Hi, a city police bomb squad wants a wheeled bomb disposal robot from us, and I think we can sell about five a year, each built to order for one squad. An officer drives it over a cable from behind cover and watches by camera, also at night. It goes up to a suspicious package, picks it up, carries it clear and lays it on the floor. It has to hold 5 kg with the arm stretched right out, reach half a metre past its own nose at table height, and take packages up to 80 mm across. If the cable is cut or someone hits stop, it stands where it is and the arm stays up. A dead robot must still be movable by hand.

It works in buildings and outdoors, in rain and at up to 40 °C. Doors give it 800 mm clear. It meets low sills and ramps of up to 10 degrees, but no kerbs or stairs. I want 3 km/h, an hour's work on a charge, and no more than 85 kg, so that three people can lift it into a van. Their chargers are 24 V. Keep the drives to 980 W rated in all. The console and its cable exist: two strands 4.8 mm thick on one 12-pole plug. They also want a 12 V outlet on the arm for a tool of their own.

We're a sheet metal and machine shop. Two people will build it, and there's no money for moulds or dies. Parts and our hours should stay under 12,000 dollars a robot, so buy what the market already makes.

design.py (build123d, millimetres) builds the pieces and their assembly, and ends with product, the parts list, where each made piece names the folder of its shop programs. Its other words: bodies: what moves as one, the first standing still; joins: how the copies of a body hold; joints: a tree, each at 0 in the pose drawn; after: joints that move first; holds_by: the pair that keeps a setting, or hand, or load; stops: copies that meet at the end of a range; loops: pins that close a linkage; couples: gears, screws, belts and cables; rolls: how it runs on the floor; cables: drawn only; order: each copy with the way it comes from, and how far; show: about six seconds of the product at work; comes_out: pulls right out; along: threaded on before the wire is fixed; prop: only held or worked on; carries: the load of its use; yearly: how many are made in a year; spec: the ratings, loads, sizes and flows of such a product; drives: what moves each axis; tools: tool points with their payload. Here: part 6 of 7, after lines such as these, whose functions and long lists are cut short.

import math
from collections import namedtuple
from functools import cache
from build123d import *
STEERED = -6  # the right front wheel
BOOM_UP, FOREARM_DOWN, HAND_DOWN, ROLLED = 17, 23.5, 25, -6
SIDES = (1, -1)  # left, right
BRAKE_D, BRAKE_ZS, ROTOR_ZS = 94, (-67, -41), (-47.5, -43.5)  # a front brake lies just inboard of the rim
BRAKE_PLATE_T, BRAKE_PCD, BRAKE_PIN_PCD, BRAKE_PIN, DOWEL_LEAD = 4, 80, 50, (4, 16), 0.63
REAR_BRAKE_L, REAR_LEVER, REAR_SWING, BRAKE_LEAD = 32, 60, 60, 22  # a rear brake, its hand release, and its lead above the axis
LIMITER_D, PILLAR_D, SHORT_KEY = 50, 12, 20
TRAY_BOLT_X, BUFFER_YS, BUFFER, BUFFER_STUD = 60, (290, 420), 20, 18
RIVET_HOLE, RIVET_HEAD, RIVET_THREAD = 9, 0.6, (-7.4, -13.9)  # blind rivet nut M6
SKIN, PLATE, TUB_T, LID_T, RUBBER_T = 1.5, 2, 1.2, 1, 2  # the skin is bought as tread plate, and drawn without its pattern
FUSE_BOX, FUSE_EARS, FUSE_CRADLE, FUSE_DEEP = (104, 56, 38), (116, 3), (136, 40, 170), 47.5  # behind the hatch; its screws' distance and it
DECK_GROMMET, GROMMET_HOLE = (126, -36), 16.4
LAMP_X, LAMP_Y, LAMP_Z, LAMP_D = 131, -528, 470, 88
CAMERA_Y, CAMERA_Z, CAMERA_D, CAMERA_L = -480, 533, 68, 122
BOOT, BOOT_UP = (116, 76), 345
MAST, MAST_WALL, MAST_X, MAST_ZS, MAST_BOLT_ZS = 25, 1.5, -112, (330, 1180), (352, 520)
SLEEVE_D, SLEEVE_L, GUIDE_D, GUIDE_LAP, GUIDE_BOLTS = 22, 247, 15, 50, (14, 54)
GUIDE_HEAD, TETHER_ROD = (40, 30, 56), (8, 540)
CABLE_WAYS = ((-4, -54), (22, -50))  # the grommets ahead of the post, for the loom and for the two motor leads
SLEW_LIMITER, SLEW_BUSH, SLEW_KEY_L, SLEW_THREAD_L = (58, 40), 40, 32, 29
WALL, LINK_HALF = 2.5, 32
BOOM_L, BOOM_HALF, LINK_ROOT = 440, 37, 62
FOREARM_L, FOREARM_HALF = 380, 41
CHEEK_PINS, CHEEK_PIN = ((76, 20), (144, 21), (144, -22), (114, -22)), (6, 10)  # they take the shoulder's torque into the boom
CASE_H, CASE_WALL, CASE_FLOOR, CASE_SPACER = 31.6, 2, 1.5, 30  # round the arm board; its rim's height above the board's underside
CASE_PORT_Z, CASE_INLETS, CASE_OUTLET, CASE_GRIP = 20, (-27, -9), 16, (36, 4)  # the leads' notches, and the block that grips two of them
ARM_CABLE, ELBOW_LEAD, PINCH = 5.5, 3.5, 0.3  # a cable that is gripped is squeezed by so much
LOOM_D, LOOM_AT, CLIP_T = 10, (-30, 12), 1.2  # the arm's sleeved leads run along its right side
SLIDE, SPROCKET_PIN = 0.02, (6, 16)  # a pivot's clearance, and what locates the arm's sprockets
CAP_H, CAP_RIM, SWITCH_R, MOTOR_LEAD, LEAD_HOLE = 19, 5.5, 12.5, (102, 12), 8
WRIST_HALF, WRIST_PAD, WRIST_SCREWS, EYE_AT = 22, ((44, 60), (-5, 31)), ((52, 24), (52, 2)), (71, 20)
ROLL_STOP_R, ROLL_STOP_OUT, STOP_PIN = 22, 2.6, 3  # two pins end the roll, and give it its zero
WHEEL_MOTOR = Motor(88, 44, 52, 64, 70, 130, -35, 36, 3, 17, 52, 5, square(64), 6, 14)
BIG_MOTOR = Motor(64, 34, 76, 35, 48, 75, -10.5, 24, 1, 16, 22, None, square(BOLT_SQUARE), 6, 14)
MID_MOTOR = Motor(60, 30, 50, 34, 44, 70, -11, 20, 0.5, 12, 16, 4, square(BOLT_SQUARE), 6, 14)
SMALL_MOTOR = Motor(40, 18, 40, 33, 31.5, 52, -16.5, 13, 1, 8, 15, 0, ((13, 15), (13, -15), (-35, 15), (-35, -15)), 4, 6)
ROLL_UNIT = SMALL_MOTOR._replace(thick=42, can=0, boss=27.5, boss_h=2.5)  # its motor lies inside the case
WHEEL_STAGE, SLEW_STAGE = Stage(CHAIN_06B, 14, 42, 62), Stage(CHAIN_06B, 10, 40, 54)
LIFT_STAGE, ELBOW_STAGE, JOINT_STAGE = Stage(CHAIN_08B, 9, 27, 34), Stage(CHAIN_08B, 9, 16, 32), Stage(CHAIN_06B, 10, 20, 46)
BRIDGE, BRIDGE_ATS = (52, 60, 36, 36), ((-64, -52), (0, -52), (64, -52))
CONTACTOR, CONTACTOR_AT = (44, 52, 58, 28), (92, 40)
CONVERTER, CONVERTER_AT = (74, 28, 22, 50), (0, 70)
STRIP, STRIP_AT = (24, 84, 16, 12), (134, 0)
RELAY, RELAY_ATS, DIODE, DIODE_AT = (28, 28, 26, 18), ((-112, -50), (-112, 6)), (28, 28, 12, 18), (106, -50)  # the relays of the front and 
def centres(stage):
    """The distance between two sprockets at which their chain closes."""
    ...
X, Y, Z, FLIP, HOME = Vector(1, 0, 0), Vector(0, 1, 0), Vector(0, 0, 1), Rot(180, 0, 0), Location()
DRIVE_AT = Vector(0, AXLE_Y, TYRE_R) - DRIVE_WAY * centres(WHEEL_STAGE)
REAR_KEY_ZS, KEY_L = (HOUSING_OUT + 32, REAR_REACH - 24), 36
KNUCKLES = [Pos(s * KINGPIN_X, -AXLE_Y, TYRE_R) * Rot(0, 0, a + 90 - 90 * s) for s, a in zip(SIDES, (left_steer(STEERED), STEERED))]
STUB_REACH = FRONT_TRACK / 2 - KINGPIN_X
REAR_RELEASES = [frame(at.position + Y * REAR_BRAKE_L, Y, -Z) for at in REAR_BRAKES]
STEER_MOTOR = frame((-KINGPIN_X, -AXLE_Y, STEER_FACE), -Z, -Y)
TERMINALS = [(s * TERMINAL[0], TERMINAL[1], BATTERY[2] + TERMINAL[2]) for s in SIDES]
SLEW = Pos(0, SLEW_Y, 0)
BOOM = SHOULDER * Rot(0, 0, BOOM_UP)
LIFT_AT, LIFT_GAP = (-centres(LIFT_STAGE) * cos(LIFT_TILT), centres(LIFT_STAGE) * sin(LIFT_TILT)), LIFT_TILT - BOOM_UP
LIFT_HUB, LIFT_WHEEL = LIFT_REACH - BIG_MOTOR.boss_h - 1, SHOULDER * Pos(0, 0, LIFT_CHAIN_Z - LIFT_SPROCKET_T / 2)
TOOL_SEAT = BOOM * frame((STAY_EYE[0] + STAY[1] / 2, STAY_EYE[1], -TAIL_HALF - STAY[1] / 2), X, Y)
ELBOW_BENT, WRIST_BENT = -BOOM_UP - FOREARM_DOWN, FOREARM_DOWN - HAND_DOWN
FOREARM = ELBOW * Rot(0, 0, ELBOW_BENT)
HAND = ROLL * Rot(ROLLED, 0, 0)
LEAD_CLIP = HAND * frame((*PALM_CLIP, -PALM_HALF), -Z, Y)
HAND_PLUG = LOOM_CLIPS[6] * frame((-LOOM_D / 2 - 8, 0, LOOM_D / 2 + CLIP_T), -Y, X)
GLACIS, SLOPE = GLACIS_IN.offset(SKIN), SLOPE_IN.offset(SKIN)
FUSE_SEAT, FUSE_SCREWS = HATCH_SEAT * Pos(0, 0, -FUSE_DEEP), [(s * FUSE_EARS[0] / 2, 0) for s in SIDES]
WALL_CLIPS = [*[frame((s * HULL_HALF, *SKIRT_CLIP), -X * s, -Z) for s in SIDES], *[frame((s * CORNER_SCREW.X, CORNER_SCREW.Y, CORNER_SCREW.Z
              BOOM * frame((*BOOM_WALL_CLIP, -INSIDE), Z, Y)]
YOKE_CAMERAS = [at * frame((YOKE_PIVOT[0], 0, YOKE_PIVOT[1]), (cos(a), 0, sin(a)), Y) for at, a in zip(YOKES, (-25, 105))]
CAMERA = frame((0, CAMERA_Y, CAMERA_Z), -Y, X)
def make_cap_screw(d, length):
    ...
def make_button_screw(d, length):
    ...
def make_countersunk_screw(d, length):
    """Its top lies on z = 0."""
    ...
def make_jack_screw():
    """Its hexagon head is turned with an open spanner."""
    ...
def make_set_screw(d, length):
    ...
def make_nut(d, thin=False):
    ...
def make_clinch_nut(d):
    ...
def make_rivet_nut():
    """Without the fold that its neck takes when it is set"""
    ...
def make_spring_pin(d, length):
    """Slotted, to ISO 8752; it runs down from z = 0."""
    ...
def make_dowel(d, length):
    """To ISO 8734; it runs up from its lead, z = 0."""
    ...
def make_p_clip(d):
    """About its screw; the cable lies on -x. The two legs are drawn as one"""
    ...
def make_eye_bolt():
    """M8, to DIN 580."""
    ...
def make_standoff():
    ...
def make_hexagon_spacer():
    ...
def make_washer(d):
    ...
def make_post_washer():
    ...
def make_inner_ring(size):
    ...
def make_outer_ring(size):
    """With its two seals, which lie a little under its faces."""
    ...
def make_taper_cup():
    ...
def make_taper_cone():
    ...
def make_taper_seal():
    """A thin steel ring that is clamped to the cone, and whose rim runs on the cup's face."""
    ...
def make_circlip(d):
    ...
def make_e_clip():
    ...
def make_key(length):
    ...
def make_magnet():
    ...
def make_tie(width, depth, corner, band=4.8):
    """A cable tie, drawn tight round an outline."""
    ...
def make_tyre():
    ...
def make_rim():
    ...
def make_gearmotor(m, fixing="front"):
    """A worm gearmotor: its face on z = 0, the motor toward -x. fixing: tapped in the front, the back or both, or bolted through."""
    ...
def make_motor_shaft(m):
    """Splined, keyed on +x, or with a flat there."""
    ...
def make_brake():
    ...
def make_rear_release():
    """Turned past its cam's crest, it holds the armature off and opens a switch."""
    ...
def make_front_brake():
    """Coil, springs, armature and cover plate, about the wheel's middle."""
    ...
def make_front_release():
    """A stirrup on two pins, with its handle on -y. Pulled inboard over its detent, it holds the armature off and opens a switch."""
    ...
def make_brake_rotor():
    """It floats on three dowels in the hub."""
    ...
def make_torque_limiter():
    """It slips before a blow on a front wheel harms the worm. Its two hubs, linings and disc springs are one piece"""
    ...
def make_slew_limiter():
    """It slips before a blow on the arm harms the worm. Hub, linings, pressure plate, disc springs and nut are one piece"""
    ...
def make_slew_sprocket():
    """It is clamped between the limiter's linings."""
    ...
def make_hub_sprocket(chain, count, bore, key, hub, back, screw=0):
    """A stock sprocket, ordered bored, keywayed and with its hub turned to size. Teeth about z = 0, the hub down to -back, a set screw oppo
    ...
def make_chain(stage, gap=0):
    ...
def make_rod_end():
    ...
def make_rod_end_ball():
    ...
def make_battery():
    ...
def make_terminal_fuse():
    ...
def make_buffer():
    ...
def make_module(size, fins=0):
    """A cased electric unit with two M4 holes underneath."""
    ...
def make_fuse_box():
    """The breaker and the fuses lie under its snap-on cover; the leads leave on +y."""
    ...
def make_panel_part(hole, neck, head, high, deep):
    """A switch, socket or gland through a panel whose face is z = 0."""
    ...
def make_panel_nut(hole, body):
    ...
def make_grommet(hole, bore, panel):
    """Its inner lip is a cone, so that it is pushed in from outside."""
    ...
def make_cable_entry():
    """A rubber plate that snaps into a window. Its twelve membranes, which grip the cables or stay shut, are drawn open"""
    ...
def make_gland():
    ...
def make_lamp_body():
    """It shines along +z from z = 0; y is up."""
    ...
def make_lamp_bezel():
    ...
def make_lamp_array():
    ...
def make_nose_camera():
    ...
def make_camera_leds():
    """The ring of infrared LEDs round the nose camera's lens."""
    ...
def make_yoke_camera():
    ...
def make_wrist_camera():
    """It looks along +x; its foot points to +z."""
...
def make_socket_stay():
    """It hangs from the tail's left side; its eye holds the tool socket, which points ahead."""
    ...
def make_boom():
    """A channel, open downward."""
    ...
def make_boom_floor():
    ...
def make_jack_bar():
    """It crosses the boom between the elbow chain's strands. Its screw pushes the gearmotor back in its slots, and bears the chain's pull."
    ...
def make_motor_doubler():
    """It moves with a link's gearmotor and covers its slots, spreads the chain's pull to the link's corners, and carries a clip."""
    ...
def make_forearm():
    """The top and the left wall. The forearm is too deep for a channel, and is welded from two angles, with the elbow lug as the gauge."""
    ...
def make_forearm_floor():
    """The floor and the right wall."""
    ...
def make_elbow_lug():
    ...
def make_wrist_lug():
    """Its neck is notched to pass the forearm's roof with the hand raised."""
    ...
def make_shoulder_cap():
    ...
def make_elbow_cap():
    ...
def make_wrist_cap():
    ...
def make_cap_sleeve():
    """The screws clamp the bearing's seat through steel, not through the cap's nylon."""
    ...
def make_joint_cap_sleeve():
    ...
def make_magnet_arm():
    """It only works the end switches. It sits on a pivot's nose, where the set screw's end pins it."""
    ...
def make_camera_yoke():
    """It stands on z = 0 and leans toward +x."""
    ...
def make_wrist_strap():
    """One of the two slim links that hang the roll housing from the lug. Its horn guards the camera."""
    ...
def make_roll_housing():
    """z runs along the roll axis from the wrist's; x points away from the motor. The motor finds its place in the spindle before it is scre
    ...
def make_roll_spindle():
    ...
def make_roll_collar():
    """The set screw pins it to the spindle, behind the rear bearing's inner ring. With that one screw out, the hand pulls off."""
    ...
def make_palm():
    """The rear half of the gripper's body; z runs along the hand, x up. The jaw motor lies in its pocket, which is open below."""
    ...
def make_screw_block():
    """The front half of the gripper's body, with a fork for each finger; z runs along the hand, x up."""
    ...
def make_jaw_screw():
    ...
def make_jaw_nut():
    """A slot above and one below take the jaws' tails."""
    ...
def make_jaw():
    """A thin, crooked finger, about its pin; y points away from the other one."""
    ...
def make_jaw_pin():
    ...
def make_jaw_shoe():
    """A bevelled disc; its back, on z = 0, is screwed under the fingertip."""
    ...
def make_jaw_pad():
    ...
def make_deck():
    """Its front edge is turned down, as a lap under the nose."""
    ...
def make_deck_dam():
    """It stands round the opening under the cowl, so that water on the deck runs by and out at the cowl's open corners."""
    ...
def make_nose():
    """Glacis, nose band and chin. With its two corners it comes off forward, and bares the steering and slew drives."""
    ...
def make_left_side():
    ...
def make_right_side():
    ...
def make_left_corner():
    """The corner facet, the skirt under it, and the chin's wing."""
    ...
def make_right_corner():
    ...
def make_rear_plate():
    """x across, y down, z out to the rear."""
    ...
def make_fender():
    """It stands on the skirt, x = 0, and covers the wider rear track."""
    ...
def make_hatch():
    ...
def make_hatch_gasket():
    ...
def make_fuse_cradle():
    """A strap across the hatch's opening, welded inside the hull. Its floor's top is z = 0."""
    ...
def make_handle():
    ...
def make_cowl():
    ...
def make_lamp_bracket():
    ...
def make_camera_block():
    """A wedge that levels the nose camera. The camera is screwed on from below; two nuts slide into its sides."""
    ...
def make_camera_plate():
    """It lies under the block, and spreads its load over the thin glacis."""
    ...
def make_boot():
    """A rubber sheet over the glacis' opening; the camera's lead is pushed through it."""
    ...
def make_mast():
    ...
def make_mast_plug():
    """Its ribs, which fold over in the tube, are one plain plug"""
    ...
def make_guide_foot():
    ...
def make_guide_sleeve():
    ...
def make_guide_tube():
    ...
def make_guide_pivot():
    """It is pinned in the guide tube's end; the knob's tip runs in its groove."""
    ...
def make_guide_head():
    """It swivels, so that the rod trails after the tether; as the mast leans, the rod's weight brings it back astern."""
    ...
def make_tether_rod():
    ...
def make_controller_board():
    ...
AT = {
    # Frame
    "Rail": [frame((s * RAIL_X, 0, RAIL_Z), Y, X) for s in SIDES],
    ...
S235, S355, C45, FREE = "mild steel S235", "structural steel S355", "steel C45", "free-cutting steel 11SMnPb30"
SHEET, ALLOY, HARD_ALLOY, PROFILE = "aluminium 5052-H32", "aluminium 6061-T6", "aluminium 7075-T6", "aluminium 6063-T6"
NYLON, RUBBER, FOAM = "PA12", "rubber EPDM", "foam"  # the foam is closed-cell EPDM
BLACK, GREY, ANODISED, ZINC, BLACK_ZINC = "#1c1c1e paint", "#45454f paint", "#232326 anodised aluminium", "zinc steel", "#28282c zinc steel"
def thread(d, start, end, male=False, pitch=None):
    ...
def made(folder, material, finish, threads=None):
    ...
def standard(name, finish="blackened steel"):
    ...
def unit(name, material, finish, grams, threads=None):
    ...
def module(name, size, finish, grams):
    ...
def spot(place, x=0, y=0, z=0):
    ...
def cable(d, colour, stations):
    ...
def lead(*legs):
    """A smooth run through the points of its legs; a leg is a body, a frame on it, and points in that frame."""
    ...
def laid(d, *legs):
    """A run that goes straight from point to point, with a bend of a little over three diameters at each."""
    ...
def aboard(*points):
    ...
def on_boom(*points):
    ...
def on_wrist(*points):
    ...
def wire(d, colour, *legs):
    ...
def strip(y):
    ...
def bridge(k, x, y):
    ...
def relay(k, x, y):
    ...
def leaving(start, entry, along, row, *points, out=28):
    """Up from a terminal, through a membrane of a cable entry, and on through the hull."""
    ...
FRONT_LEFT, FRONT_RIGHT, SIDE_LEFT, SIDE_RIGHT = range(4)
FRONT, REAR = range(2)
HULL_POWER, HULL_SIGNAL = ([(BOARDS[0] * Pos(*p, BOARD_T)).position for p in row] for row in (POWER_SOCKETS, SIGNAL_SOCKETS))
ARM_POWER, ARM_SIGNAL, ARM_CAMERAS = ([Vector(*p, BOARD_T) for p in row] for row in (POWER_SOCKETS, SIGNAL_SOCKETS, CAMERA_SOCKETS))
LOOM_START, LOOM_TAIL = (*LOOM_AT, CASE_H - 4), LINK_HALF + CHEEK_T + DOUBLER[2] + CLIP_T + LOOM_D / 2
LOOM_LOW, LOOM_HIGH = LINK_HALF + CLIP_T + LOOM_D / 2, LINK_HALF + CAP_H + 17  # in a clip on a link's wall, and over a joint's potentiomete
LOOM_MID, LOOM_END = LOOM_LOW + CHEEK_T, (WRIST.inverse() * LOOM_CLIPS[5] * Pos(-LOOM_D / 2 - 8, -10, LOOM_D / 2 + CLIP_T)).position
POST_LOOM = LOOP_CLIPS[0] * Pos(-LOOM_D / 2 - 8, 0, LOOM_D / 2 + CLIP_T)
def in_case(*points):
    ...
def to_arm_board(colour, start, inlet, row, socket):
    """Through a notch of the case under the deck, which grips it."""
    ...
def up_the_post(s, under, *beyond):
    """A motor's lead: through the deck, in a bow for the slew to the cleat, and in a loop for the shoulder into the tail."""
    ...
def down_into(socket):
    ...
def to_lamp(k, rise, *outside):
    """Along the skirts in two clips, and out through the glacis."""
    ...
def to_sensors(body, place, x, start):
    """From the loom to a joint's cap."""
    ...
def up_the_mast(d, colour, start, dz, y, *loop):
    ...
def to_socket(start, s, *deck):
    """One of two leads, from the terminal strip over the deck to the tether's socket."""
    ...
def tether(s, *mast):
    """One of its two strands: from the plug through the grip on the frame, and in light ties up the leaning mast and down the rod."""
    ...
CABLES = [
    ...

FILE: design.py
    *[wire(3, "black", leaving(relay(REAR, -6, 4 * s), SIDE_RIGHT, 16 - 8 * s, 0, (-172, 415 + 5 * s, 330), (-172, 415 + 5 * s, DRIVE_AT.Z + BRAKE_LEAD), spot(at, -BRAKE_LEAD, 0, 42 + 5 * s),
                               spot(at, -BRAKE_LEAD), out=20)) for s, at in zip(SIDES, REAR_RELEASES)],
    *[cable(3, "black", [*laid(3, leaving(relay(FRONT, 10, -4 * s), FRONT_RIGHT, -40, row, (s * 162, 120, 335), (s * 162, -205, 335), (s * 166, -218, 280))),
                         *lead(aboard((s * 170, -228, 240)), (body, at, (8, 42 * s, 56), (20, 20 * s, 38), (STUB_REACH + BRAKE_ZS[0], 8 * s, 38)))])
      for row, (s, at, body) in enumerate(zip(SIDES, KNUCKLES, ("left knuckle", "right knuckle")))],
    wire(5, "black", leaving(HULL_POWER[0], FRONT_RIGHT, 24, 1, (-150, 120, 395), *[spot(STEER_MOTOR, x - BIG_MOTOR.tail - BIG_MOTOR.can_l, 0, BIG_MOTOR.can_z) for x in (-70, 0)])),
    wire(5, "black", leaving(HULL_POWER[1], FRONT_RIGHT, 40, 1, (-135, 110, 370), (-142, -95, 340), (-100, -192, 335), (-100, -192, 299))),
    up_the_post(1, leaving(bridge(1, 22, 0), FRONT_LEFT, -40, 1, (-20, 140, 385), (50, 40, 470)), on_boom((-108, -38, 13), (-108, LIFT_AT[1] - BIG_MOTOR.width / 2, 13))),
    # Lamps, cameras and tether
    to_lamp(0, 20),
    to_lamp(1, 13, (-40, 174, 11), (-114, 232, 14), (-LAMP_X, 220, 22)),
    cable(4.5, "black", [*laid(4.5, leaving(strip(4), FRONT_LEFT, 24, 1, (172, 150, 435), (165, -130, 450), (55, -240, 470))),
                         *lead(("chassis", GLACIS.location, (0, BOOT_UP, -18), (0, BOOT_UP, 0), (-2, BOOT_UP, 19)),
                               aboard((-24, -310, 566), (-72, -322, 580), (-82, -340, 606), (-52, -346, 612), (-24, -334, 578), (-4, -336, 545), spot(CAMERA, 0, 0, -CAMERA_L)))]),
    up_the_mast(5, "#5f9a3c", leaving(strip(12), SIDE_RIGHT, -40, 1, (-178, 440, 470)), -1.7, 483, (-80, 532, 510), (-118, 520, 555), (-128, 484, 625), (-128, 483, 665)),
    up_the_mast(3, "black", leaving(strip(-16), SIDE_RIGHT, -24, 1, (-178, 440, 482)), 2.6, 492, (-66, 522, 535), (-83, 492, 640), (-84, 487, 720), (-94, 498, 765), (-114, 506, 783), (-129, 499, 801)),
    to_socket(leaving(strip(-12), FRONT_LEFT, 40, 0), 1, (126, -10, 582), (122, 104, 596), (120, 250, 592), (118, 377, 577), (113, 465, 566)),
    to_socket(leaving(strip(-28), FRONT_LEFT, 24, 0), -1, (120, -12, 576), (116, 100, 584), (132, 215, 563), (122, 370, 563), (108, 458, 578)),
    tether(1, (28, 50, 20), (24, 10, 90), (14.5, 2, 145), (14.5, 2, 175), (22, 8, 225), (22, 14, 330), (10, 20, 435)),
    tether(-1, (30, 30, 40), (30, -20, 90), (14, -62, 140), (8, -62, 185), (18, -26, 240), (17, 0, 330), (6, 24, 425)),
    # Arm
    to_arm_board("black", aboard(*[spot(FUSE_SEAT, 38, -FUSE_BOX[1] / 2 - y, 9.5) for y in (0, 22)], (110, 225, 470), (10, 170, 500)), CASE_INLETS[1], -8, ARM_POWER[4]),
    to_arm_board("#5f9a3c", leaving(strip(-4), FRONT_LEFT, 40, 1, (-27, 175, 470)), CASE_INLETS[0], 10, ARM_SIGNAL[3]),
    up_the_post(-1, in_case(*down_into(ARM_POWER[0])[::-1], (25, CASE_OUTLET, CASE_PORT_Z), (80, CASE_OUTLET, CASE_PORT_Z)), on_boom((-90, -36, 23), (-45, -22, 23), (55, -22, 23), (125, -8, -10)),
                ("boom", WALL_CLIPS[4], *[(-ELBOW_LEAD / 2 - 8, y, ELBOW_LEAD / 2 + CLIP_T) for y in (22, -14)]), on_boom((228, -28, -1), (BOOM_L - centres(ELBOW_STAGE) - BIG_MOTOR.tail, -28, -1))),
    *[wire(3, "black", in_case(socket, socket + Z * 12, LOOM_START)) for socket in (*ARM_POWER[1:4], *ARM_SIGNAL[:3], *ARM_CAMERAS)],
    # The loom bows from the deck to the post for the slew, and hangs from there to the tail for the shoulder
    cable(LOOM_D, "#5f9a3c", [
        *laid(LOOM_D, in_case(LOOM_START, (*LOOM_AT, 76)), ("chassis", SLEW, (-48, -8, 470), (*CABLE_WAYS[0], 480), (*CABLE_WAYS[0], 554))),
        *lead(("chassis", SLEW, (*CABLE_WAYS[0], 554), (-13, -68, 606)), ("turret", SLEW, (-18, -52, 652)), ("turret", POST_LOOM, (0, 10, 0)))[1:-1], *laid(LOOM_D, ("turret", POST_LOOM, (0, 10, 0), (0, -14, 0))),
        *lead(("turret", POST_LOOM, (0, -14, 0)), ("turret", SLEW, (-8, 85, 659), (12, 151, 648), (10, 206, 666)), on_boom((-268, -42, 14), (-266, 0, 40), (-232, 19, 46), (-194, LIFT_AT[1], 45)))[1:-1],
        *laid(LOOM_D, on_boom((-194, LIFT_AT[1], 45), (-134, LIFT_AT[1], 45)))]),
    # From the tail's clip on it runs in a black sleeve
    wire(LOOM_D, "black", on_boom((-134, LIFT_AT[1], 45), (-120, LIFT_AT[1], LOOM_TAIL), (-72, LIFT_AT[1], LOOM_TAIL), (-34, 45, LOOM_TAIL), (26, 45, LOOM_TAIL), (78, 0, LOOM_MID), (158, 0, LOOM_MID), (185, 0, LOOM_LOW), (225, 0, LOOM_LOW),
                                  (272, 0, LOOM_MID), (340, 0, LOOM_MID), (410, 0, LOOM_HIGH), (BOOM_L, 0, LOOM_HIGH)),
         ("forearm", FOREARM, (26, 0, LOOM_HIGH), (68, 0, LOOM_LOW), (150, 0, LOOM_LOW), (190, 0, LOOM_MID), (262, 0, LOOM_MID), (350, 0, LOOM_HIGH), (FOREARM_L, 0, LOOM_HIGH)),
         on_wrist((18, 1, LOOM_HIGH), (56, -12.5, LOOM_END.Z), LOOM_END)),
    cable(3, "black", lead(("boom", TOOL_SEAT, (0, 0, -24), (0, 0, -40)), on_boom((-195, -84, -36), (-222, -44, -12), (-226, -32, 26), (-220, -6, 46), (-194, LIFT_AT[1] - 4, 46)))),
    wire(3, "black", on_boom((-43, 40, LOOM_TAIL), (-35, 22, 58), (-22, -2, 59), (-8, -2, 59))),
    *[to_sensors(body, place, x, (x - 105, 0, LOOM_MID + 1)) for body, place, x in (("boom", BOOM, BOOM_L), ("forearm", FOREARM, FOREARM_L))],
    cable(3, "black", lead(on_boom((330, 0, LOOM_MID), (356, 26, 46), (364, 70, 28), (378, 108, 4), (400, 118, 0)), ("boom", YOKE_CAMERAS[0], (0, 0, -33)))),
    wire(3, "black", ("forearm", FOREARM, (60, 0, 45), (76, 12, 54), (*MOTOR_LEAD, 54), (*MOTOR_LEAD, 8), (FOREARM_L - centres(JOINT_STAGE) - MID_MOTOR.tail - MID_MOTOR.can_l, 5, 6))),
    cable(3, "black", lead(on_wrist(LOOM_END, (94, -42, 31), (103, -28, 29), (96, -14, 14), (80, -7, 3), (EYE_AT[0], EYE_AT[1] - 13, 0)))),
    cable(3, "black", lead(on_wrist(LOOM_END, (90, -52, 33), (86, -68, 31), (76, -74, ROLL_UNIT.width / 2)))),
    cable(3, "black", lead(on_wrist(LOOM_END, (98, -45, 32), (112, -30, 27), (118, -10, 10), (122, 12, -8), (118, 25, -22)), ("wrist", HAND_PLUG, (0, 0, -44)))),
    cable(3, "#c8321e", [*lead(("wrist", HAND_PLUG, (0, 0, 14), (0, 0, 30)), on_wrist((82, -98, -28), (104, -136, -8), (130, -146, -8)), ("hand", HAND, (138, -48, -33)), ("hand", LEAD_CLIP, (-9.5, -7, 2.7)))[:-1],
                         *laid(3, ("hand", LEAD_CLIP, (-9.5, -7, 2.7), (-9.5, 26, 2.7)), ("hand", HAND, (190, -75, -28), (186, -106, -6), (163.5, -106, 0), (163.5, -92, 0)))]),
]

LET_GO = 1050
SHOW_AXES = ("roll", "steer", "slew", "shoulder", "elbow", "wrist", "wrist roll", "grip", "load")
SHOW = [
    (0, -STEERED, 0, 12, 10, 0, 0, 0, 0, 0.6),
    (500, -STEERED, 0, 28, 20, -25, 0, 0, 0, 1.4),
    (500, 28, 50, 28, 20, -25, 95, 0, 0, 1.3),
    (500, 28, 85, -42, 22.2, -45.2, -ROLLED, 0, 0, 1.7),
    (500, 28, 85, -42, 22.2, -45.2, -ROLLED, LET_GO, 0, 0.7),
    (500, 0, 85, -28.1, 1.5, -38.4, -ROLLED, LET_GO, 70, 0.6),
]

if __name__ == "__main__":
    assembly = Compound(children=[
        *[at * make_rail() for at in AT["Rail"]],  # Rail
        *[at * make_cross_tube() for at in AT["Cross tube"]],  # Cross tube
        *[at * make_kingpin_plate() for at in AT["Kingpin plate"]],  # Kingpin plate
        *[at * make_lock_tab() for at in AT["Lock tab"]],  # Lock tab
        *[at * make_slew_plate() for at in AT["Slew plate"]],  # Slew plate
        *[at * make_slew_stop() for at in AT["Slew stop"]],  # Slew stop
        *[at * make_drive_plate() for at in AT["Drive plate"]],  # Drive plate
        *[at * make_stern_tab() for at in AT["Stern tab"]],  # Stern tab
        *[at * make_tow_boss() for at in AT["Tow boss"]],  # Tow boss
        *[at * make_eye_bolt() for at in AT["Tow eye"]],  # Tow eye
        *[at * make_clinch_nut(6) for at in AT["Tab nut"]],  # Tab nut
        *[at * make_rivet_nut() for at in AT["Rivet nut"]],  # Rivet nut
        *[at * make_hull_bearer() for at in AT["Hull bearer"]],  # Hull bearer
        *[at * make_bearer_spacer() for at in AT["Bearer spacer"]],  # Bearer spacer
        *[at * make_clinch_nut(6) for at in AT["Bearer clinch nut"]],  # Bearer clinch nut
        *[at * make_washer(6) for at in AT["Bearer washer"]],  # Bearer washer
        *[at * make_cap_screw(6, 40) for at in AT["Bearer bolt"]],  # Bearer bolt
        *[at * make_cap_screw(6, 60) for at in AT["Front bearer bolt"]],  # Front bearer bolt
        *[at * make_nut(6) for at in AT["Bearer nut"]],  # Bearer nut
        *[at * make_crush_sleeve() for at in AT["Crush sleeve"]],  # Crush sleeve
        *[at * make_battery_tray() for at in AT["Battery tray"]],  # Battery tray
        *[at * make_button_screw(6, 20) for at in AT["Tray screw"]],  # Tray screw
        *[at * make_button_screw(6, 20) for at in AT["Tray lock screw"]],  # Tray lock screw
        *[at * make_battery() for at in AT["Battery"]],  # Battery
        *[at * make_terminal_fuse() for at in AT["Terminal fuse"]],  # Terminal fuse
        *[at * make_button_screw(5, 10) for at in AT["Terminal screw"]],  # Terminal screw
        *[at * make_battery_pad() for at in AT["Battery pad"]],  # Battery pad
        *[at * make_battery_packing() for at in AT["Battery packing"]],  # Battery packing
        *[at * make_buffer() for at in AT["Buffer"]],  # Buffer
        *[at * make_electronics_tray() for at in AT["Electronics tray"]],  # Electronics tray
        *[at * make_cable_entry() for at in AT["Cable entry"]],  # Cable entry
        *[at * make_lid_pillar() for at in AT["Lid pillar"]],  # Lid pillar
        *[at * make_electronics_lid() for at in AT["Electronics lid"]],  # Electronics lid
        *[at * make_lid_gasket() for at in AT["Lid gasket"]],  # Lid gasket
        *[at * make_button_screw(4, 8) for at in AT["Lid screw"]],  # Lid screw
        *[at * make_nut(6) for at in AT["Shelf nut"]],  # Shelf nut
        *[at * make_module(BRIDGE, 5) for at in AT["Power bridge"]],  # Power bridge
        *[at * make_module(BRIDGE, 5) for at in AT["Shoulder bridge"]],  # Shoulder bridge
        *[at * make_module(CONTACTOR) for at in AT["Contactor"]],  # Contactor
        *[at * make_module(RELAY) for at in AT["Brake relay"]],  # Brake relay
        *[at * make_module(DIODE) for at in AT["Return diode"]],  # Return diode
        *[at * make_module(CONVERTER, 7) for at in AT["Converter"]],  # Converter
        *[at * make_module(STRIP) for at in AT["Terminal strip"]],  # Terminal strip
        *[at * make_button_screw(4, 8) for at in AT["Module screw"]],  # Module screw
        *[at * make_controller_board() for at in AT["Controller board"]],  # Controller board
        *[at * make_standoff() for at in AT["Standoff"]],  # Standoff
        *[at * make_cap_screw(3, 6) for at in AT["Board screw"]],  # Board screw
        *[at * make_board_case() for at in AT["Board case"]],  # Board case
        *[at * make_hexagon_spacer() for at in AT["Case spacer"]],  # Case spacer
        *[at * make_case_lid() for at in AT["Case lid"]],  # Case lid
        *[at * make_button_screw(3, 6) for at in AT["Case screw"]],  # Case screw
        *[at * make_axle_housing() for at in AT["Axle housing"]],  # Axle housing
        *[at * make_axle_tube() for at in AT["Axle tube"]],  # Axle tube
        *[at * make_cap_screw(6, 12) for at in AT["Housing screw"]],  # Housing screw
        *[at * make_outer_ring("6004") for at in AT["Axle bearing outer"]],  # Axle bearing outer
        *[at * make_inner_ring("6004") for at in AT["Axle bearing inner"]],  # Axle bearing inner
        *[at * make_axle_spacer() for at in AT["Axle spacer"]],  # Axle spacer
        *[at * make_rear_axle() for at in AT["Rear axle"]],  # Rear axle
        *[at * make_key(KEY_L) for at in AT["Axle key"]],  # Axle key
        *[at * make_sprocket_hub() for at in AT["Sprocket hub"]],  # Sprocket hub
        *[at * make_wheel_sprocket() for at in AT["Wheel sprocket"]],  # Wheel sprocket
        *[at * make_cap_screw(6, 16) for at in AT["Wheel sprocket screw"]],  # Wheel sprocket screw
        *[at * make_wheel_hub() for at in AT["Wheel hub"]],  # Wheel hub
        *[at * make_axle_washer() for at in AT["Axle washer"]],  # Axle washer
        *[at * make_nut(12) for at in AT["Axle nut"]],  # Axle nut
        *[at * make_tyre() for at in AT["Tyre"]],  # Tyre
        *[at * make_rim() for at in AT["Rim"]],  # Rim
        *[at * make_cap_screw(8, 16) for at in AT["Wheel bolt"]],  # Wheel bolt
        *[at * make_gearmotor(WHEEL_MOTOR, "front") for at in AT["Wheel motor"]],  # Wheel motor
        *[at * make_motor_shaft(WHEEL_MOTOR) for at in AT["Wheel motor shaft"]],  # Wheel motor shaft
        *[at * make_brake() for at in AT["Wheel brake"]],  # Wheel brake
        *[at * make_rear_release() for at in AT["Rear release"]],  # Rear release
        *[at * make_cap_screw(6, 16) for at in AT["Wheel motor screw"]],  # Wheel motor screw
        *[at * make_hub_sprocket(WHEEL_STAGE.chain, WHEEL_STAGE.small, WHEEL_MOTOR.shaft, WHEEL_MOTOR.key, 31, 22, 5) for at in AT["Wheel pinion"]],  # Wheel pinion
        *[at * make_set_screw(5, 6) for at in AT["Wheel pinion screw"]],  # Wheel pinion screw
        *[at * make_chain(WHEEL_STAGE) for at in AT["Wheel chain"]],  # Wheel chain
        *[at * make_wheel_chain_guard() for at in AT["Wheel chain guard"]],  # Wheel chain guard
        *[at * make_button_screw(5, 8) for at in AT["Wheel chain guard screw"]],  # Wheel chain guard screw
        *[at * make_cap_screw(6, 16) for at in AT["Kingpin screw"]],  # Kingpin screw
        *[at * make_outer_ring("6004") for at in AT["Kingpin bearing outer"]],  # Kingpin bearing outer
        *[at * make_inner_ring("6004") for at in AT["Kingpin bearing inner"]],  # Kingpin bearing inner
        *[at * make_kingpin() for at in AT["Kingpin"]],  # Kingpin
        *[at * make_circlip(20) for at in AT["Kingpin circlip"]],  # Kingpin circlip
        *[at * make_key(SHORT_KEY) for at in AT["Kingpin key"]],  # Kingpin key
        *[at * make_torque_limiter() for at in AT["Torque limiter"]],  # Torque limiter
        *[at * make_stub_axle() for at in AT["Stub axle"]],  # Stub axle
        *[at * make_steering_arm() for at in AT["Steering arm"]],  # Steering arm
        *[at * make_lock_lug() for at in AT["Lock lug"]],  # Lock lug
        *[at * make_brake_plate() for at in AT["Brake plate"]],  # Brake plate
        *[at * make_front_brake() for at in AT["Front brake"]],  # Front brake
        *[at * make_brake_rotor() for at in AT["Brake rotor"]],  # Brake rotor
        *[at * make_front_release() for at in AT["Front release"]],  # Front release
        *[at * make_button_screw(5, 12) for at in AT["Brake screw"]],  # Brake screw
        *[at * make_front_hub() for at in AT["Front hub"]],  # Front hub

        *[at * make_dowel(*BRAKE_PIN) for at in AT["Brake pin"]],  # Brake pin
        *[at * make_outer_ring("6004") for at in AT["Hub bearing outer"]],  # Hub bearing outer
        *[at * make_inner_ring("6004") for at in AT["Hub bearing inner"]],  # Hub bearing inner
        *[at * make_hub_spacer() for at in AT["Hub spacer"]],  # Hub spacer
        *[at * make_tie_rod() for at in AT["Tie rod"]],  # Tie rod
        *[at * make_rod_end() for at in AT["Rod end"]],  # Rod end
        *[at * make_rod_end_ball() for at in AT["Rod end ball"]],  # Rod end ball
        *[at * make_nut(8, True) for at in AT["Jam nut"]],  # Jam nut
        *[at * make_washer(8) for at in AT["Ball washer"]],  # Ball washer
        *[at * make_cap_screw(8, 30) for at in AT["Ball bolt"]],  # Ball bolt
        *[at * make_nut(8) for at in AT["Ball nut"]],  # Ball nut
        *[at * make_gearmotor(BIG_MOTOR, "through") for at in AT["Steering motor"]],  # Steering motor
        *[at * make_motor_shaft(BIG_MOTOR) for at in AT["Steering motor shaft"]],  # Steering motor shaft
        *[at * make_motor_pillar() for at in AT["Motor pillar"]],  # Motor pillar
        *[at * make_cap_screw(6, 140) for at in AT["Steering bolt"]],  # Steering bolt
        *[at * make_steering_coupler() for at in AT["Steering coupler"]],  # Steering coupler
        *[at * make_steering_cap() for at in AT["Steering cap"]],  # Steering cap
        *[at * make_button_screw(5, 25) for at in AT["Steering cap screw"]],  # Steering cap screw
        *[at * make_nut(5) for at in AT["Steering cap nut"]],  # Steering cap nut
        *[at * make_slew_housing() for at in AT["Slew housing"]],  # Slew housing
        *[at * make_cap_screw(8, 25) for at in AT["Slew bolt"]],  # Slew bolt
        *[at * make_nut(8) for at in AT["Slew nut"]],  # Slew nut
        *[at * make_taper_cup() for at in AT["Slew cup"]],  # Slew cup
        *[at * make_taper_cone() for at in AT["Slew cone"]],  # Slew cone
        *[at * make_taper_seal() for at in AT["Slew seal"]],  # Slew seal
        *[at * make_slew_spindle() for at in AT["Slew spindle"]],  # Slew spindle
        *[at * make_key(SLEW_KEY_L) for at in AT["Slew key"]],  # Slew key
        *[at * make_slew_limiter() for at in AT["Slew limiter"]],  # Slew limiter
        *[at * make_slew_sprocket() for at in AT["Slew sprocket"]],  # Slew sprocket
        *[at * make_gearmotor(MID_MOTOR, "back") for at in AT["Slew motor"]],  # Slew motor
        *[at * make_motor_shaft(MID_MOTOR) for at in AT["Slew motor shaft"]],  # Slew motor shaft
        *[at * make_cap_screw(6, 16) for at in AT["Slew motor screw"]],  # Slew motor screw
        *[at * make_hub_sprocket(SLEW_STAGE.chain, SLEW_STAGE.small, MID_MOTOR.shaft, MID_MOTOR.key, 20, 11.5, 4) for at in AT["Slew pinion"]],  # Slew pinion
        *[at * make_set_screw(4, 4) for at in AT["Slew pinion screw"]],  # Slew pinion screw
        *[at * make_chain(SLEW_STAGE) for at in AT["Slew chain"]],  # Slew chain
        *[at * make_reed_switch() for at in AT["Slew switch"]],  # Slew switch
        *[at * make_sensor_strap() for at in AT["Sensor strap"]],  # Sensor strap
        *[at * make_button_screw(6, 16) for at in AT["Strap screw"]],  # Strap screw
        *[at * make_set_screw(3, 4) for at in AT["Spindle set screw"]],  # Spindle set screw
        *[at * make_turntable() for at in AT["Turntable"]],  # Turntable
        *[at * make_cap_screw(8, 20) for at in AT["Turntable bolt"]],  # Turntable bolt
        *[at * make_post() for at in AT["Post"]],  # Post
        *[at * make_post_head() for at in AT["Post head"]],  # Post head
        *[at * make_chain_guard() for at in AT["Chain guard"]],  # Chain guard
        *[at * make_cap_screw(4, 12) for at in AT["Guard screw"]],  # Guard screw
        *[at * make_gearmotor(BIG_MOTOR, "both") for at in AT["Shoulder motor"]],  # Shoulder motor
        *[at * make_motor_shaft(BIG_MOTOR) for at in AT["Shoulder motor shaft"]],  # Shoulder motor shaft
        *[at * make_button_screw(6, 20) for at in AT["Shoulder motor screw"]],  # Shoulder motor screw
        *[at * make_gearbox_bracket() for at in AT["Gearbox bracket"]],  # Gearbox bracket
        *[at * make_washer(6) for at in AT["Bracket washer"]],  # Bracket washer
        *[at * make_button_screw(6, 20) for at in AT["Bracket screw"]],  # Bracket screw
        *[at * make_countersunk_screw(4, 12) for at in AT["Bracket cheek screw"]],  # Bracket cheek screw
        *[at * make_jack_block() for at in AT["Jack block"]],  # Jack block
        *[at * make_button_screw(5, 10) for at in AT["Jack block screw"]],  # Jack block screw
        *[at * make_jack_screw() for at in AT["Jack screw"]],  # Jack screw
        *[at * make_hub_sprocket(LIFT_STAGE.chain, LIFT_STAGE.small, BIG_MOTOR.shaft, None, 22, LIFT_HUB, 4) for at in AT["Shoulder pinion"]],  # Shoulder pinion
        *[at * make_set_screw(4, 4) for at in AT["Shoulder pinion screw"]],  # Shoulder pinion screw
        *[at * make_chain(LIFT_STAGE, LIFT_GAP) for at in AT["Shoulder chain"]],  # Shoulder chain
        *[at * make_foot_cover() for at in AT["Foot cover"]],  # Foot cover
        *[at * make_button_screw(3, 12) for at in AT["Foot screw"]],  # Foot screw
        *[at * make_cable_cleat() for at in AT["Cable cleat"]],  # Cable cleat
        *[at * make_post_washer() for at in AT["Post washer"]],  # Post washer
        *[at * make_cap_screw(6, 10) for at in AT["Post screw"]],  # Post screw
        *[at * make_cap_screw(6, 12) for at in AT["Cleat screw"]],  # Cleat screw
        *[at * make_magnet() for at in AT["Slew magnet"]],  # Slew magnet
        *[at * make_shoulder_axle() for at in AT["Shoulder axle"]],  # Shoulder axle
        *[at * make_set_screw(6, 10) for at in AT["Axle set screw"]],  # Axle set screw
        *[at * make_shoulder_spacer() for at in AT["Shoulder spacer"]],  # Shoulder spacer
        *[at * make_shoulder_seat() for at in AT["Shoulder seat"]],  # Shoulder seat
        *[at * make_outer_ring("6004") for at in AT["Shoulder bearing outer"]],  # Shoulder bearing outer
        *[at * make_inner_ring("6004") for at in AT["Shoulder bearing inner"]],  # Shoulder bearing inner
        *[at * make_shoulder_sprocket() for at in AT["Shoulder sprocket"]],  # Shoulder sprocket
        *[at * make_countersunk_screw(6, 16) for at in AT["Shoulder sprocket screw"]],  # Shoulder sprocket screw
        *[at * make_cheek() for at in AT["Cheek"]],  # Cheek
        *[at * make_right_cheek() for at in AT["Right cheek"]],  # Right cheek
        *[at * make_spring_pin(*SPROCKET_PIN) for at in AT["Shoulder pin"]],  # Shoulder pin
        *[at * make_button_screw(6, 10) for at in AT["Shoulder seat screw"]],  # Shoulder seat screw
        *[at * make_button_screw(6, 12) for at in AT["Cheek screw"]],  # Cheek screw
        *[at * make_clinch_nut(6) for at in AT["Cheek nut"]],  # Cheek nut
        *[at * make_spring_pin(*CHEEK_PIN) for at in AT["Cheek pin"]],  # Cheek pin
        *[at * make_tail_bar() for at in AT["Tail bar"]],  # Tail bar
        *[at * make_button_screw(5, 16) for at in AT["Tail bar screw"]],  # Tail bar screw
        *[at * make_left_tail_cover() for at in AT["Left tail cover"]],  # Left tail cover
        *[at * make_right_tail_cover() for at in AT["Right tail cover"]],  # Right tail cover
        *[at * make_button_screw(4, 6) for at in AT["Tail cover screw"]],  # Tail cover screw
        *[at * make_socket_stay() for at in AT["Socket stay"]],  # Socket stay
        *[at * make_button_screw(5, 25) for at in AT["Stay bolt"]],  # Stay bolt
        *[at * make_button_screw(4, 16) for at in AT["Stay screw"]],  # Stay screw
        *[at * make_tool_socket() for at in AT["Tool socket"]],  # Tool socket
        *[at * make_panel_nut(16, 20) for at in AT["Tool socket nut"]],  # Tool socket nut
        *[at * make_boom() for at in AT["Boom"]],  # Boom
        *[at * make_boom_floor() for at in AT["Boom floor"]],  # Boom floor
        *[at * make_forearm() for at in AT["Forearm"]],  # Forearm
        *[at * make_forearm_floor() for at in AT["Forearm floor"]],  # Forearm floor
        *[at * make_gearmotor(BIG_MOTOR, "back") for at in AT["Elbow motor"]],  # Elbow motor
        *[at * make_motor_shaft(BIG_MOTOR) for at in AT["Elbow motor shaft"]],  # Elbow motor shaft
        *[at * make_gearmotor(MID_MOTOR, "back") for at in AT["Wrist motor"]],  # Wrist motor
        *[at * make_motor_shaft(MID_MOTOR) for at in AT["Wrist motor shaft"]],  # Wrist motor shaft
        *[at * make_motor_doubler() for at in AT["Motor doubler"]],  # Motor doubler
        *[at * make_button_screw(6, 16) for at in AT["Elbow motor screw"]],  # Elbow motor screw
        *[at * make_jack_bar() for at in AT["Jack bar"]],  # Jack bar
        *[at * make_button_screw(6, 12) for at in AT["Jack bar screw"]],  # Jack bar screw
        *[at * make_set_screw(8, 30) for at in AT["Elbow jack screw"]],  # Elbow jack screw
        *[at * make_nut(8, True) for at in AT["Elbow jack nut"]],  # Elbow jack nut
        *[at * make_button_screw(6, 16) for at in AT["Wrist motor screw"]],  # Wrist motor screw
        *[at * make_hub_sprocket(ELBOW_STAGE.chain, ELBOW_STAGE.small, BIG_MOTOR.shaft, None, 22, 12, 4) for at in AT["Elbow pinion"]],  # Elbow pinion
        *[at * make_set_screw(4, 4) for at in AT["Elbow pinion screw"]],  # Elbow pinion screw
        *[at * make_hub_sprocket(JOINT_STAGE.chain, JOINT_STAGE.small, MID_MOTOR.shaft, MID_MOTOR.key, 20, 11.5, 4) for at in AT["Joint pinion"]],  # Joint pinion
        *[at * make_set_screw(4, 4) for at in AT["Joint pinion screw"]],  # Joint pinion screw
        *[at * make_chain(ELBOW_STAGE, ELBOW_BENT) for at in AT["Elbow chain"]],  # Elbow chain
        *[at * make_chain(JOINT_STAGE, WRIST_BENT) for at in AT["Wrist chain"]],  # Wrist chain
        *[at * make_joint_seat() for at in AT["Joint seat"]],  # Joint seat
        *[at * make_outer_ring("6002") for at in AT["Joint bearing outer"]],  # Joint bearing outer
        *[at * make_inner_ring("6002") for at in AT["Joint bearing inner"]],  # Joint bearing inner
        *[at * make_button_screw(4, 8) for at in AT["Joint seat screw"]],  # Joint seat screw
        *[at * make_joint_shaft() for at in AT["Joint shaft"]],  # Joint shaft
        *[at * make_set_screw(5, 16) for at in AT["Lug set screw"]],  # Lug set screw
        *[at * make_elbow_sprocket() for at in AT["Elbow sprocket"]],  # Elbow sprocket
        *[at * make_joint_sprocket() for at in AT["Joint sprocket"]],  # Joint sprocket
        *[at * make_button_screw(5, 14) for at in AT["Joint sprocket screw"]],  # Joint sprocket screw
        *[at * make_spring_pin(*SPROCKET_PIN) for at in AT["Lug pin"]],  # Lug pin
        *[at * make_elbow_lug() for at in AT["Elbow lug"]],  # Elbow lug
        *[at * make_button_screw(5, 12) for at in AT["Elbow lug screw"]],  # Elbow lug screw
        *[at * make_grommet(LEAD_HOLE, 4, WALL) for at in AT["Link grommet"]],  # Link grommet
        *[at * make_grommet(GROMMET_HOLE, LOOM_D, CASE_WALL) for at in AT["Loom grommet"]],  # Loom grommet
        *[at * make_p_clip(LOOM_D) for at in AT["Loom clip"]],  # Loom clip
        *[at * make_p_clip(LOOM_D) for at in AT["Loop clip"]],  # Loop clip
        *[at * make_button_screw(4, 8) for at in AT["Loop clip screw"]],  # Loop clip screw
        *[at * make_p_clip(3) for at in AT["Lead clip"]],  # Lead clip
        *[at * make_button_screw(4, 8) for at in AT["Clip screw"]],  # Clip screw
        *[at * make_clinch_nut(4) for at in AT["Clip nut"]],  # Clip nut
        *[at * make_hand_plug() for at in AT["Hand plug"]],  # Hand plug
        *[at * make_p_clip(ELBOW_LEAD) for at in AT["Wall clip"]],  # Wall clip
        *[at * make_button_screw(4, 12) for at in AT["Wall clip screw"]],  # Wall clip screw
        *[at * make_nut(4) for at in AT["Wall clip nut"]],  # Wall clip nut
        *[at * make_shoulder_cap() for at in AT["Shoulder cap"]],  # Shoulder cap
        *[at * make_elbow_cap() for at in AT["Elbow cap"]],  # Elbow cap
        *[at * make_wrist_cap() for at in AT["Wrist cap"]],  # Wrist cap
        *[at * make_cap_sleeve() for at in AT["Cap sleeve"]],  # Cap sleeve
        *[at * make_button_screw(6, 16) for at in AT["Shoulder cap screw"]],  # Shoulder cap screw
        *[at * make_joint_cap_sleeve() for at in AT["Joint cap sleeve"]],  # Joint cap sleeve
        *[at * make_button_screw(4, 12) for at in AT["Joint cap screw"]],  # Joint cap screw
        *[at * make_pot() for at in AT["Potentiometer"]],  # Potentiometer
        *[at * make_pot_shaft() for at in AT["Potentiometer shaft"]],  # Potentiometer shaft
        *[at * make_nut(7, True) for at in AT["Potentiometer nut"]],  # Potentiometer nut
        *[at * make_magnet_arm() for at in AT["Magnet arm"]],  # Magnet arm
        *[at * make_set_screw(3, 8) for at in AT["Pivot set screw"]],  # Pivot set screw
        *[at * make_magnet() for at in AT["Joint magnet"]],  # Joint magnet
        *[at * make_reed_switch() for at in AT["End switch"]],  # End switch
        *[at * make_wrist_lug() for at in AT["Wrist lug"]],  # Wrist lug
        *[at * make_wrist_strap() for at in AT["Wrist strap"]],  # Wrist strap
        *[at * make_button_screw(5, 12) for at in AT["Wrist strap screw"]],  # Wrist strap screw
        *[at * make_gearmotor(ROLL_UNIT, "through") for at in AT["Roll motor"]],  # Roll motor
        *[at * make_motor_shaft(SMALL_MOTOR) for at in AT["Roll motor shaft"]],  # Roll motor shaft
        *[at * make_cap_screw(4, 45) for at in AT["Roll motor screw"]],  # Roll motor screw
        *[at * make_roll_housing() for at in AT["Roll housing"]],  # Roll housing
        *[at * make_outer_ring("6804") for at in AT["Roll bearing outer"]],  # Roll bearing outer
        *[at * make_inner_ring("6804") for at in AT["Roll bearing inner"]],  # Roll bearing inner
        *[at * make_roll_spindle() for at in AT["Roll spindle"]],  # Roll spindle
        *[at * make_roll_collar() for at in AT["Roll collar"]],  # Roll collar
        *[at * make_set_screw(5, 10) for at in AT["Roll set screw"]],  # Roll set screw
        *[at * make_spring_pin(STOP_PIN, 8) for at in AT["Roll stop"]],  # Roll stop
        *[at * make_palm() for at in AT["Palm"]],  # Palm
        *[at * make_button_screw(5, 10) for at in AT["Palm screw"]],  # Palm screw
        *[at * make_gearmotor(SMALL_MOTOR, "through") for at in AT["Jaw motor"]],  # Jaw motor
        *[at * make_motor_shaft(SMALL_MOTOR) for at in AT["Jaw motor shaft"]],  # Jaw motor shaft
        *[at * make_cap_screw(4, 35) for at in AT["Jaw motor screw"]],  # Jaw motor screw
        *[at * make_screw_block() for at in AT["Screw block"]],  # Screw block
        *[at * make_cap_screw(4, 40) for at in AT["Block screw"]],  # Block screw
        *[at * make_outer_ring("6201") for at in AT["Jaw bearing outer"]],  # Jaw bearing outer
        *[at * make_inner_ring("6201") for at in AT["Jaw bearing inner"]],  # Jaw bearing inner
        *[at * make_jaw_screw() for at in AT["Jaw screw"]],  # Jaw screw
        *[at * make_circlip(12) for at in AT["Jaw circlip"]],  # Jaw circlip
        *[at * make_set_screw(4, 6) for at in AT["Jaw set screw"]],  # Jaw set screw
        *[at * make_jaw_nut() for at in AT["Jaw nut"]],  # Jaw nut
        *[at * make_spring_pin(STOP_PIN, 16) for at in AT["Jaw stop"]],  # Jaw stop
        *[at * make_jaw() for at in AT["Jaw"]],  # Jaw
        *[at * make_jaw_shoe() for at in AT["Jaw shoe"]],  # Jaw shoe
        *[at * make_button_screw(4, 12) for at in AT["Shoe bolt"]],  # Shoe bolt
        *[at * make_jaw_pad() for at in AT["Jaw pad"]],  # Jaw pad
        *[at * make_jaw_pin() for at in AT["Jaw pin"]],  # Jaw pin
        *[at * make_e_clip() for at in AT["Jaw clip"]],  # Jaw clip
        *[at * make_bundle() for at in AT["Bundle"]],  # Bundle
        *[at * make_tape(60) for at in AT["Black tape"]],  # Black tape
        *[at * make_tape(26) for at in AT["White tape"]],  # White tape
        *[at * make_wrist_camera() for at in AT["Wrist camera"]],  # Wrist camera
        *[at * make_wrist_knob() for at in AT["Wrist knob"]],  # Wrist knob
        *[at * make_camera_yoke() for at in AT["Camera yoke"]],  # Camera yoke
        *[at * make_yoke_camera() for at in AT["Yoke camera"]],  # Yoke camera
        *[at * make_button_screw(5, 10) for at in AT["Yoke pivot"]],  # Yoke pivot
        *[at * make_button_screw(5, 12) for at in AT["Yoke screw"]],  # Yoke screw
        *[at * make_cap_screw(5, 35) for at in AT["Yoke bolt"]],  # Yoke bolt
        *[at * make_nut(5) for at in AT["Yoke nut"]],  # Yoke nut
        *[at * make_camera_block() for at in AT["Camera block"]],  # Camera block
        *[at * make_camera_plate() for at in AT["Camera plate"]],  # Camera plate
        *[at * make_nose_camera() for at in AT["Nose camera"]],  # Nose camera
        *[at * make_camera_leds() for at in AT["Camera LEDs"]],  # Camera LEDs
        *[at * make_button_screw(5, 16) for at in AT["Camera screw"]],  # Camera screw
        *[at * make_tie(CAMERA_D - 2.9, CAMERA_D - 2.9, CAMERA_D / 2 - 1.5) for at in AT["Camera tie"]],  # Camera tie
        *[at * make_button_screw(5, 20) for at in AT["Mount screw"]],  # Mount screw
        *[at * make_nut(5) for at in AT["Mount nut"]],  # Mount nut
        *[at * make_deck() for at in AT["Deck"]],  # Deck
        *[at * make_nose() for at in AT["Nose"]],  # Nose
        *[at * make_deck_dam() for at in AT["Deck dam"]],  # Deck dam
        *[at * make_left_side() for at in AT["Left side"]],  # Left side
        *[at * make_right_side() for at in AT["Right side"]],  # Right side
        *[at * make_left_corner() for at in AT["Left corner"]],  # Left corner
        *[at * make_right_corner() for at in AT["Right corner"]],  # Right corner
        *[at * make_rear_plate() for at in AT["Rear plate"]],  # Rear plate
        *[at * make_fender() for at in AT["Fender"]],  # Fender
        *[at * make_button_screw(6, 10) for at in AT["Hull screw"]],  # Hull screw
        *[at * make_button_screw(6, 10) for at in AT["Stern screw"]],  # Stern screw
        *[at * make_clinch_nut(5) for at in AT["Hull nut"]],  # Hull nut
        *[at * make_clinch_nut(5) for at in AT["Nose nut"]],  # Nose nut
        *[at * make_button_screw(5, 8) for at in AT["Nose screw"]],  # Nose screw
        *[at * make_hatch() for at in AT["Hatch"]],  # Hatch
        *[at * make_hatch_gasket() for at in AT["Hatch gasket"]],  # Hatch gasket
        *[at * make_handle() for at in AT["Handle"]],  # Handle
        *[at * make_button_screw(5, 10) for at in AT["Hatch screw"]],  # Hatch screw
        *[at * make_fuse_cradle() for at in AT["Fuse cradle"]],  # Fuse cradle
        *[at * make_clinch_nut(4) for at in AT["Fuse box nut"]],  # Fuse box nut
        *[at * make_fuse_box() for at in AT["Fuse box"]],  # Fuse box
        *[at * make_button_screw(4, 8) for at in AT["Fuse box screw"]],  # Fuse box screw
        *[at * make_cowl() for at in AT["Cowl"]],  # Cowl
        *[at * make_button_screw(5, 8) for at in AT["Cowl screw"]],  # Cowl screw
        *[at * make_boot() for at in AT["Boot"]],  # Boot
        *[at * make_deck_ring() for at in AT["Deck ring"]],  # Deck ring
        *[at * make_grommet(GROMMET_HOLE, 10, SKIN) for at in AT["Grommet"]],  # Grommet
        *[at * make_grommet(LEAD_HOLE, 4, SKIN) for at in AT["Lamp grommet"]],  # Lamp grommet
        *[at * make_lamp_bracket() for at in AT["Lamp bracket"]],  # Lamp bracket
        *[at * make_button_screw(5, 8) for at in AT["Lamp screw"]],  # Lamp screw
        *[at * make_lamp_body() for at in AT["Lamp"]],  # Lamp
        *[at * make_lamp_bezel() for at in AT["Lamp bezel"]],  # Lamp bezel
        *[at * make_lamp_array() for at in AT["Lamp reflector"]],  # Lamp reflector
        *[at * make_cap_screw(6, 30) for at in AT["Lamp pivot"]],  # Lamp pivot
        *[at * make_nut(6) for at in AT["Lamp nut"]],  # Lamp nut
        *[at * make_panel_part(22, 29.5, 40, 39, 47) for at in AT["Stop button"]],  # Stop button
        *[at * make_panel_part(22, 44, 30, 36, 40) for at in AT["Isolator"]],  # Isolator
        *[at * make_panel_part(22, 28, 24, 18, 22) for at in AT["Charge socket"]],  # Charge socket
        *[at * make_panel_nut(22, 28) for at in AT["Panel nut"]],  # Panel nut
        *[at * make_gland() for at in AT["Gland"]],  # Gland
        *[at * make_panel_nut(16, 20) for at in AT["Gland nut"]],  # Gland nut
        *[at * make_mast() for at in AT["Mast"]],  # Mast
        *[at * make_mast_plug() for at in AT["Mast plug"]],  # Mast plug
        *[at * make_cap_screw(6, 35) for at in AT["Mast bolt"]],  # Mast bolt
        *[at * make_tie(MAST + 7, MAST, MAST_WALL + 1) for at in AT["Mast tie"]],  # Mast tie
        *[at * make_guide_foot() for at in AT["Guide foot"]],  # Guide foot
        *[at * make_button_screw(6, 16) for at in AT["Guide foot screw"]],  # Guide foot screw
        *[at * make_nut(6) for at in AT["Stern nut"]],  # Stern nut
        *[at * make_guide_sleeve() for at in AT["Guide sleeve"]],  # Guide sleeve
        *[at * make_cap_screw(6, 35) for at in AT["Guide bolt"]],  # Guide bolt
        *[at * make_nut(6) for at in AT["Guide nut"]],  # Guide nut
        *[at * make_guide_tube() for at in AT["Guide tube"]],  # Guide tube
        *[at * make_cap_screw(5, 30) for at in AT["Lap bolt"]],  # Lap bolt
        *[at * make_nut(5) for at in AT["Lap nut"]],  # Lap nut
        *[at * make_tie(SLEEVE_D + 9, SLEEVE_D + 0.1, SLEEVE_D / 2, 2.5) for at in AT["Guide tie"]],  # Guide tie
        *[at * make_guide_pivot() for at in AT["Guide pivot"]],  # Guide pivot
        *[at * make_spring_pin(STOP_PIN, 24) for at in AT["Guide pin"]],  # Guide pin
        *[at * make_guide_head() for at in AT["Guide head"]],  # Guide head
        *[at * make_spring_pin(STOP_PIN, 16) for at in AT["Guide stop"]],  # Guide stop
        *[at * make_knob() for at in AT["Guide knob"]],  # Guide knob
        *[at * make_tether_rod() for at in AT["Tether rod"]],  # Tether rod
        *[at * make_set_screw(5, 12) for at in AT["Rod set screw"]],  # Rod set screw
        *[at * make_tie(TETHER_ROD[0] + 8, TETHER_ROD[0] + 2.4, TETHER_ROD[0] / 2, 2.5) for at in AT["Rod tie"]],  # Rod tie
        *[at * make_coupler() for at in AT["Tether socket"]],  # Tether socket
        *[at * make_button_screw(6, 16) for at in AT["Socket screw"]],  # Socket screw
        *[at * make_tether_plug() for at in AT["Tether plug"]],  # Tether plug
        *[at * make_cable_grip() for at in AT["Cable grip"]],  # Cable grip
    ])

KNUCKLE_PIECES = ("Kingpin bearing inner", "Kingpin", "Kingpin circlip", "Stub axle", "Steering arm", "Lock lug", "Brake plate", "Front brake", "Brake screw", "Hub bearing inner", "Hub spacer",
                  "Rod end ball", "Ball washer", "Ball bolt", "Ball nut")

product = {
    "name": "Tethered bomb disposal robot",
    "yearly": 5,
    "pieces": {
        "Rail": made("rail", S355, BLACK),
        "Cross tube": made("cross_tube", S355, BLACK),
        "Kingpin plate": made("kingpin_plate", S355, BLACK),
        "Lock tab": made("lock_tab", S355, BLACK),
        "Slew plate": made("slew_plate", S355, BLACK),
        "Slew stop": made("slew_stop", S355, BLACK),
        "Drive plate": made("drive_plate", S355, BLACK),
        "Stern tab": made("stern_tab", S235, BLACK),
        "Tow boss": made("tow_boss", S355, BLACK),
        "Tow eye": unit("eye bolt DIN580 M8, 140 kg, steel C15E, zinc-plated", "zinc steel", "zinc steel", 50, [thread(8, (0, 0, 0), (0, 0, -13), True)]),
        "Tab nut": standard("CLINCH M6", "zinc steel"),
        "Rivet nut": unit("blind rivet nut M6, reduced head, sheet 0.5-3, steel", "zinc steel", "zinc steel", 3.4, [thread(6, *[(0, 0, z) for z in RIVET_THREAD])]),
        "Hull bearer": made("hull_bearer", SHEET, BLACK),
        "Bearer spacer": made("bearer_spacer", ALLOY, "aluminium"),
        "Bearer clinch nut": standard("CLINCH M6", "zinc steel"),
        "Bearer washer": standard("ISO7089 M6", "zinc steel"),
        "Bearer bolt": standard("ISO4762 M6x40"),
        "Front bearer bolt": standard("ISO4762 M6x60"),
        "Bearer nut": standard("ISO7040 M6"),
        "Crush sleeve": made("crush_sleeve", ALLOY, "aluminium"),
        "Battery tray": made("battery_tray", SHEET, BLACK),
        "Tray screw": standard("ISO7380 M6x20"),
        "Tray lock screw": standard("ISO7380 M6x20"),
        "Battery": unit("sealed lead battery 12 V 18 Ah, 181 x 77 x 167", "ABS", "black plastic", 5300, [thread(5, (x, y, z), (x, y, z - 8)) for x, y, z in TERMINALS]),
        "Terminal fuse": unit("battery terminal fuses 58 V, 80 A and 10 A, on their covered twin holder", "copper", "red plastic", 55),
        "Terminal screw": standard("ISO7380 M5x10", "stainless steel"),
        "Battery pad": made("battery_pad", FOAM, "black rubber"),
        "Battery packing": made("battery_packing", FOAM, "black rubber"),
        "Buffer": unit("rubber buffer mount 20 x 20 M6, two studs 18 mm", "zinc steel", "black rubber", 23, [thread(6, (0, 0, z), (0, 0, z + s * BUFFER_STUD), True) for z, s in zip((BUFFER, 0), SIDES)]),
        "Electronics tray": made("electronics_tray", SHEET, "aluminium"),
        "Cable entry": unit("membrane cable entry plate IP65, 12 cables to 7 mm, for a window 100 x 36", "rubber", "grey rubber", 22),
        "Lid pillar": made("lid_pillar", ALLOY, "aluminium"),
        "Electronics lid": made("electronics_lid", SHEET, "aluminium"),
        "Lid gasket": made("lid_gasket", FOAM, "black rubber"),
        "Lid screw": standard("ISO7380 M4x8"),
        "Shelf nut": standard("ISO7040 M6"),
        "Power bridge": module("H-bridge motor driver 24 V 30 A, PWM and direction inputs, current limit set to 27 A", BRIDGE, ANODISED, 120),
        "Shoulder bridge": module("H-bridge motor driver 24 V 10 A, PWM and direction inputs, current signal, current limit set to 3.2 A", BRIDGE, ANODISED, 100),
        "Contactor": module("contactor 24 V coil, 80 A, with one auxiliary make contact", CONTACTOR, "grey plastic", 260),
        "Brake relay": module("relay 24 V coil, one make contact 20 A, with suppressors", RELAY, "black plastic", 35),
        "Return diode": module("power diode 100 V 60 A, insulated base", DIODE, "black plastic", 25),
        "Converter": module("DC converter 24 V to 12 V 3 A", CONVERTER, "aluminium", 70),
        "Terminal strip": module("covered two-tier terminal strip, 16 ways, 6 A", STRIP, "grey plastic", 50),
        "Module screw": standard("ISO7380 M4x8"),
        "Controller board": made("controller_board", "FR4", "green"),
        "Standoff": standard("STANDOFF M3x10", "zinc steel"),
        "Board screw": standard("ISO4762 M3x6"),
        "Board case": made("board_case", NYLON, "black plastic"),
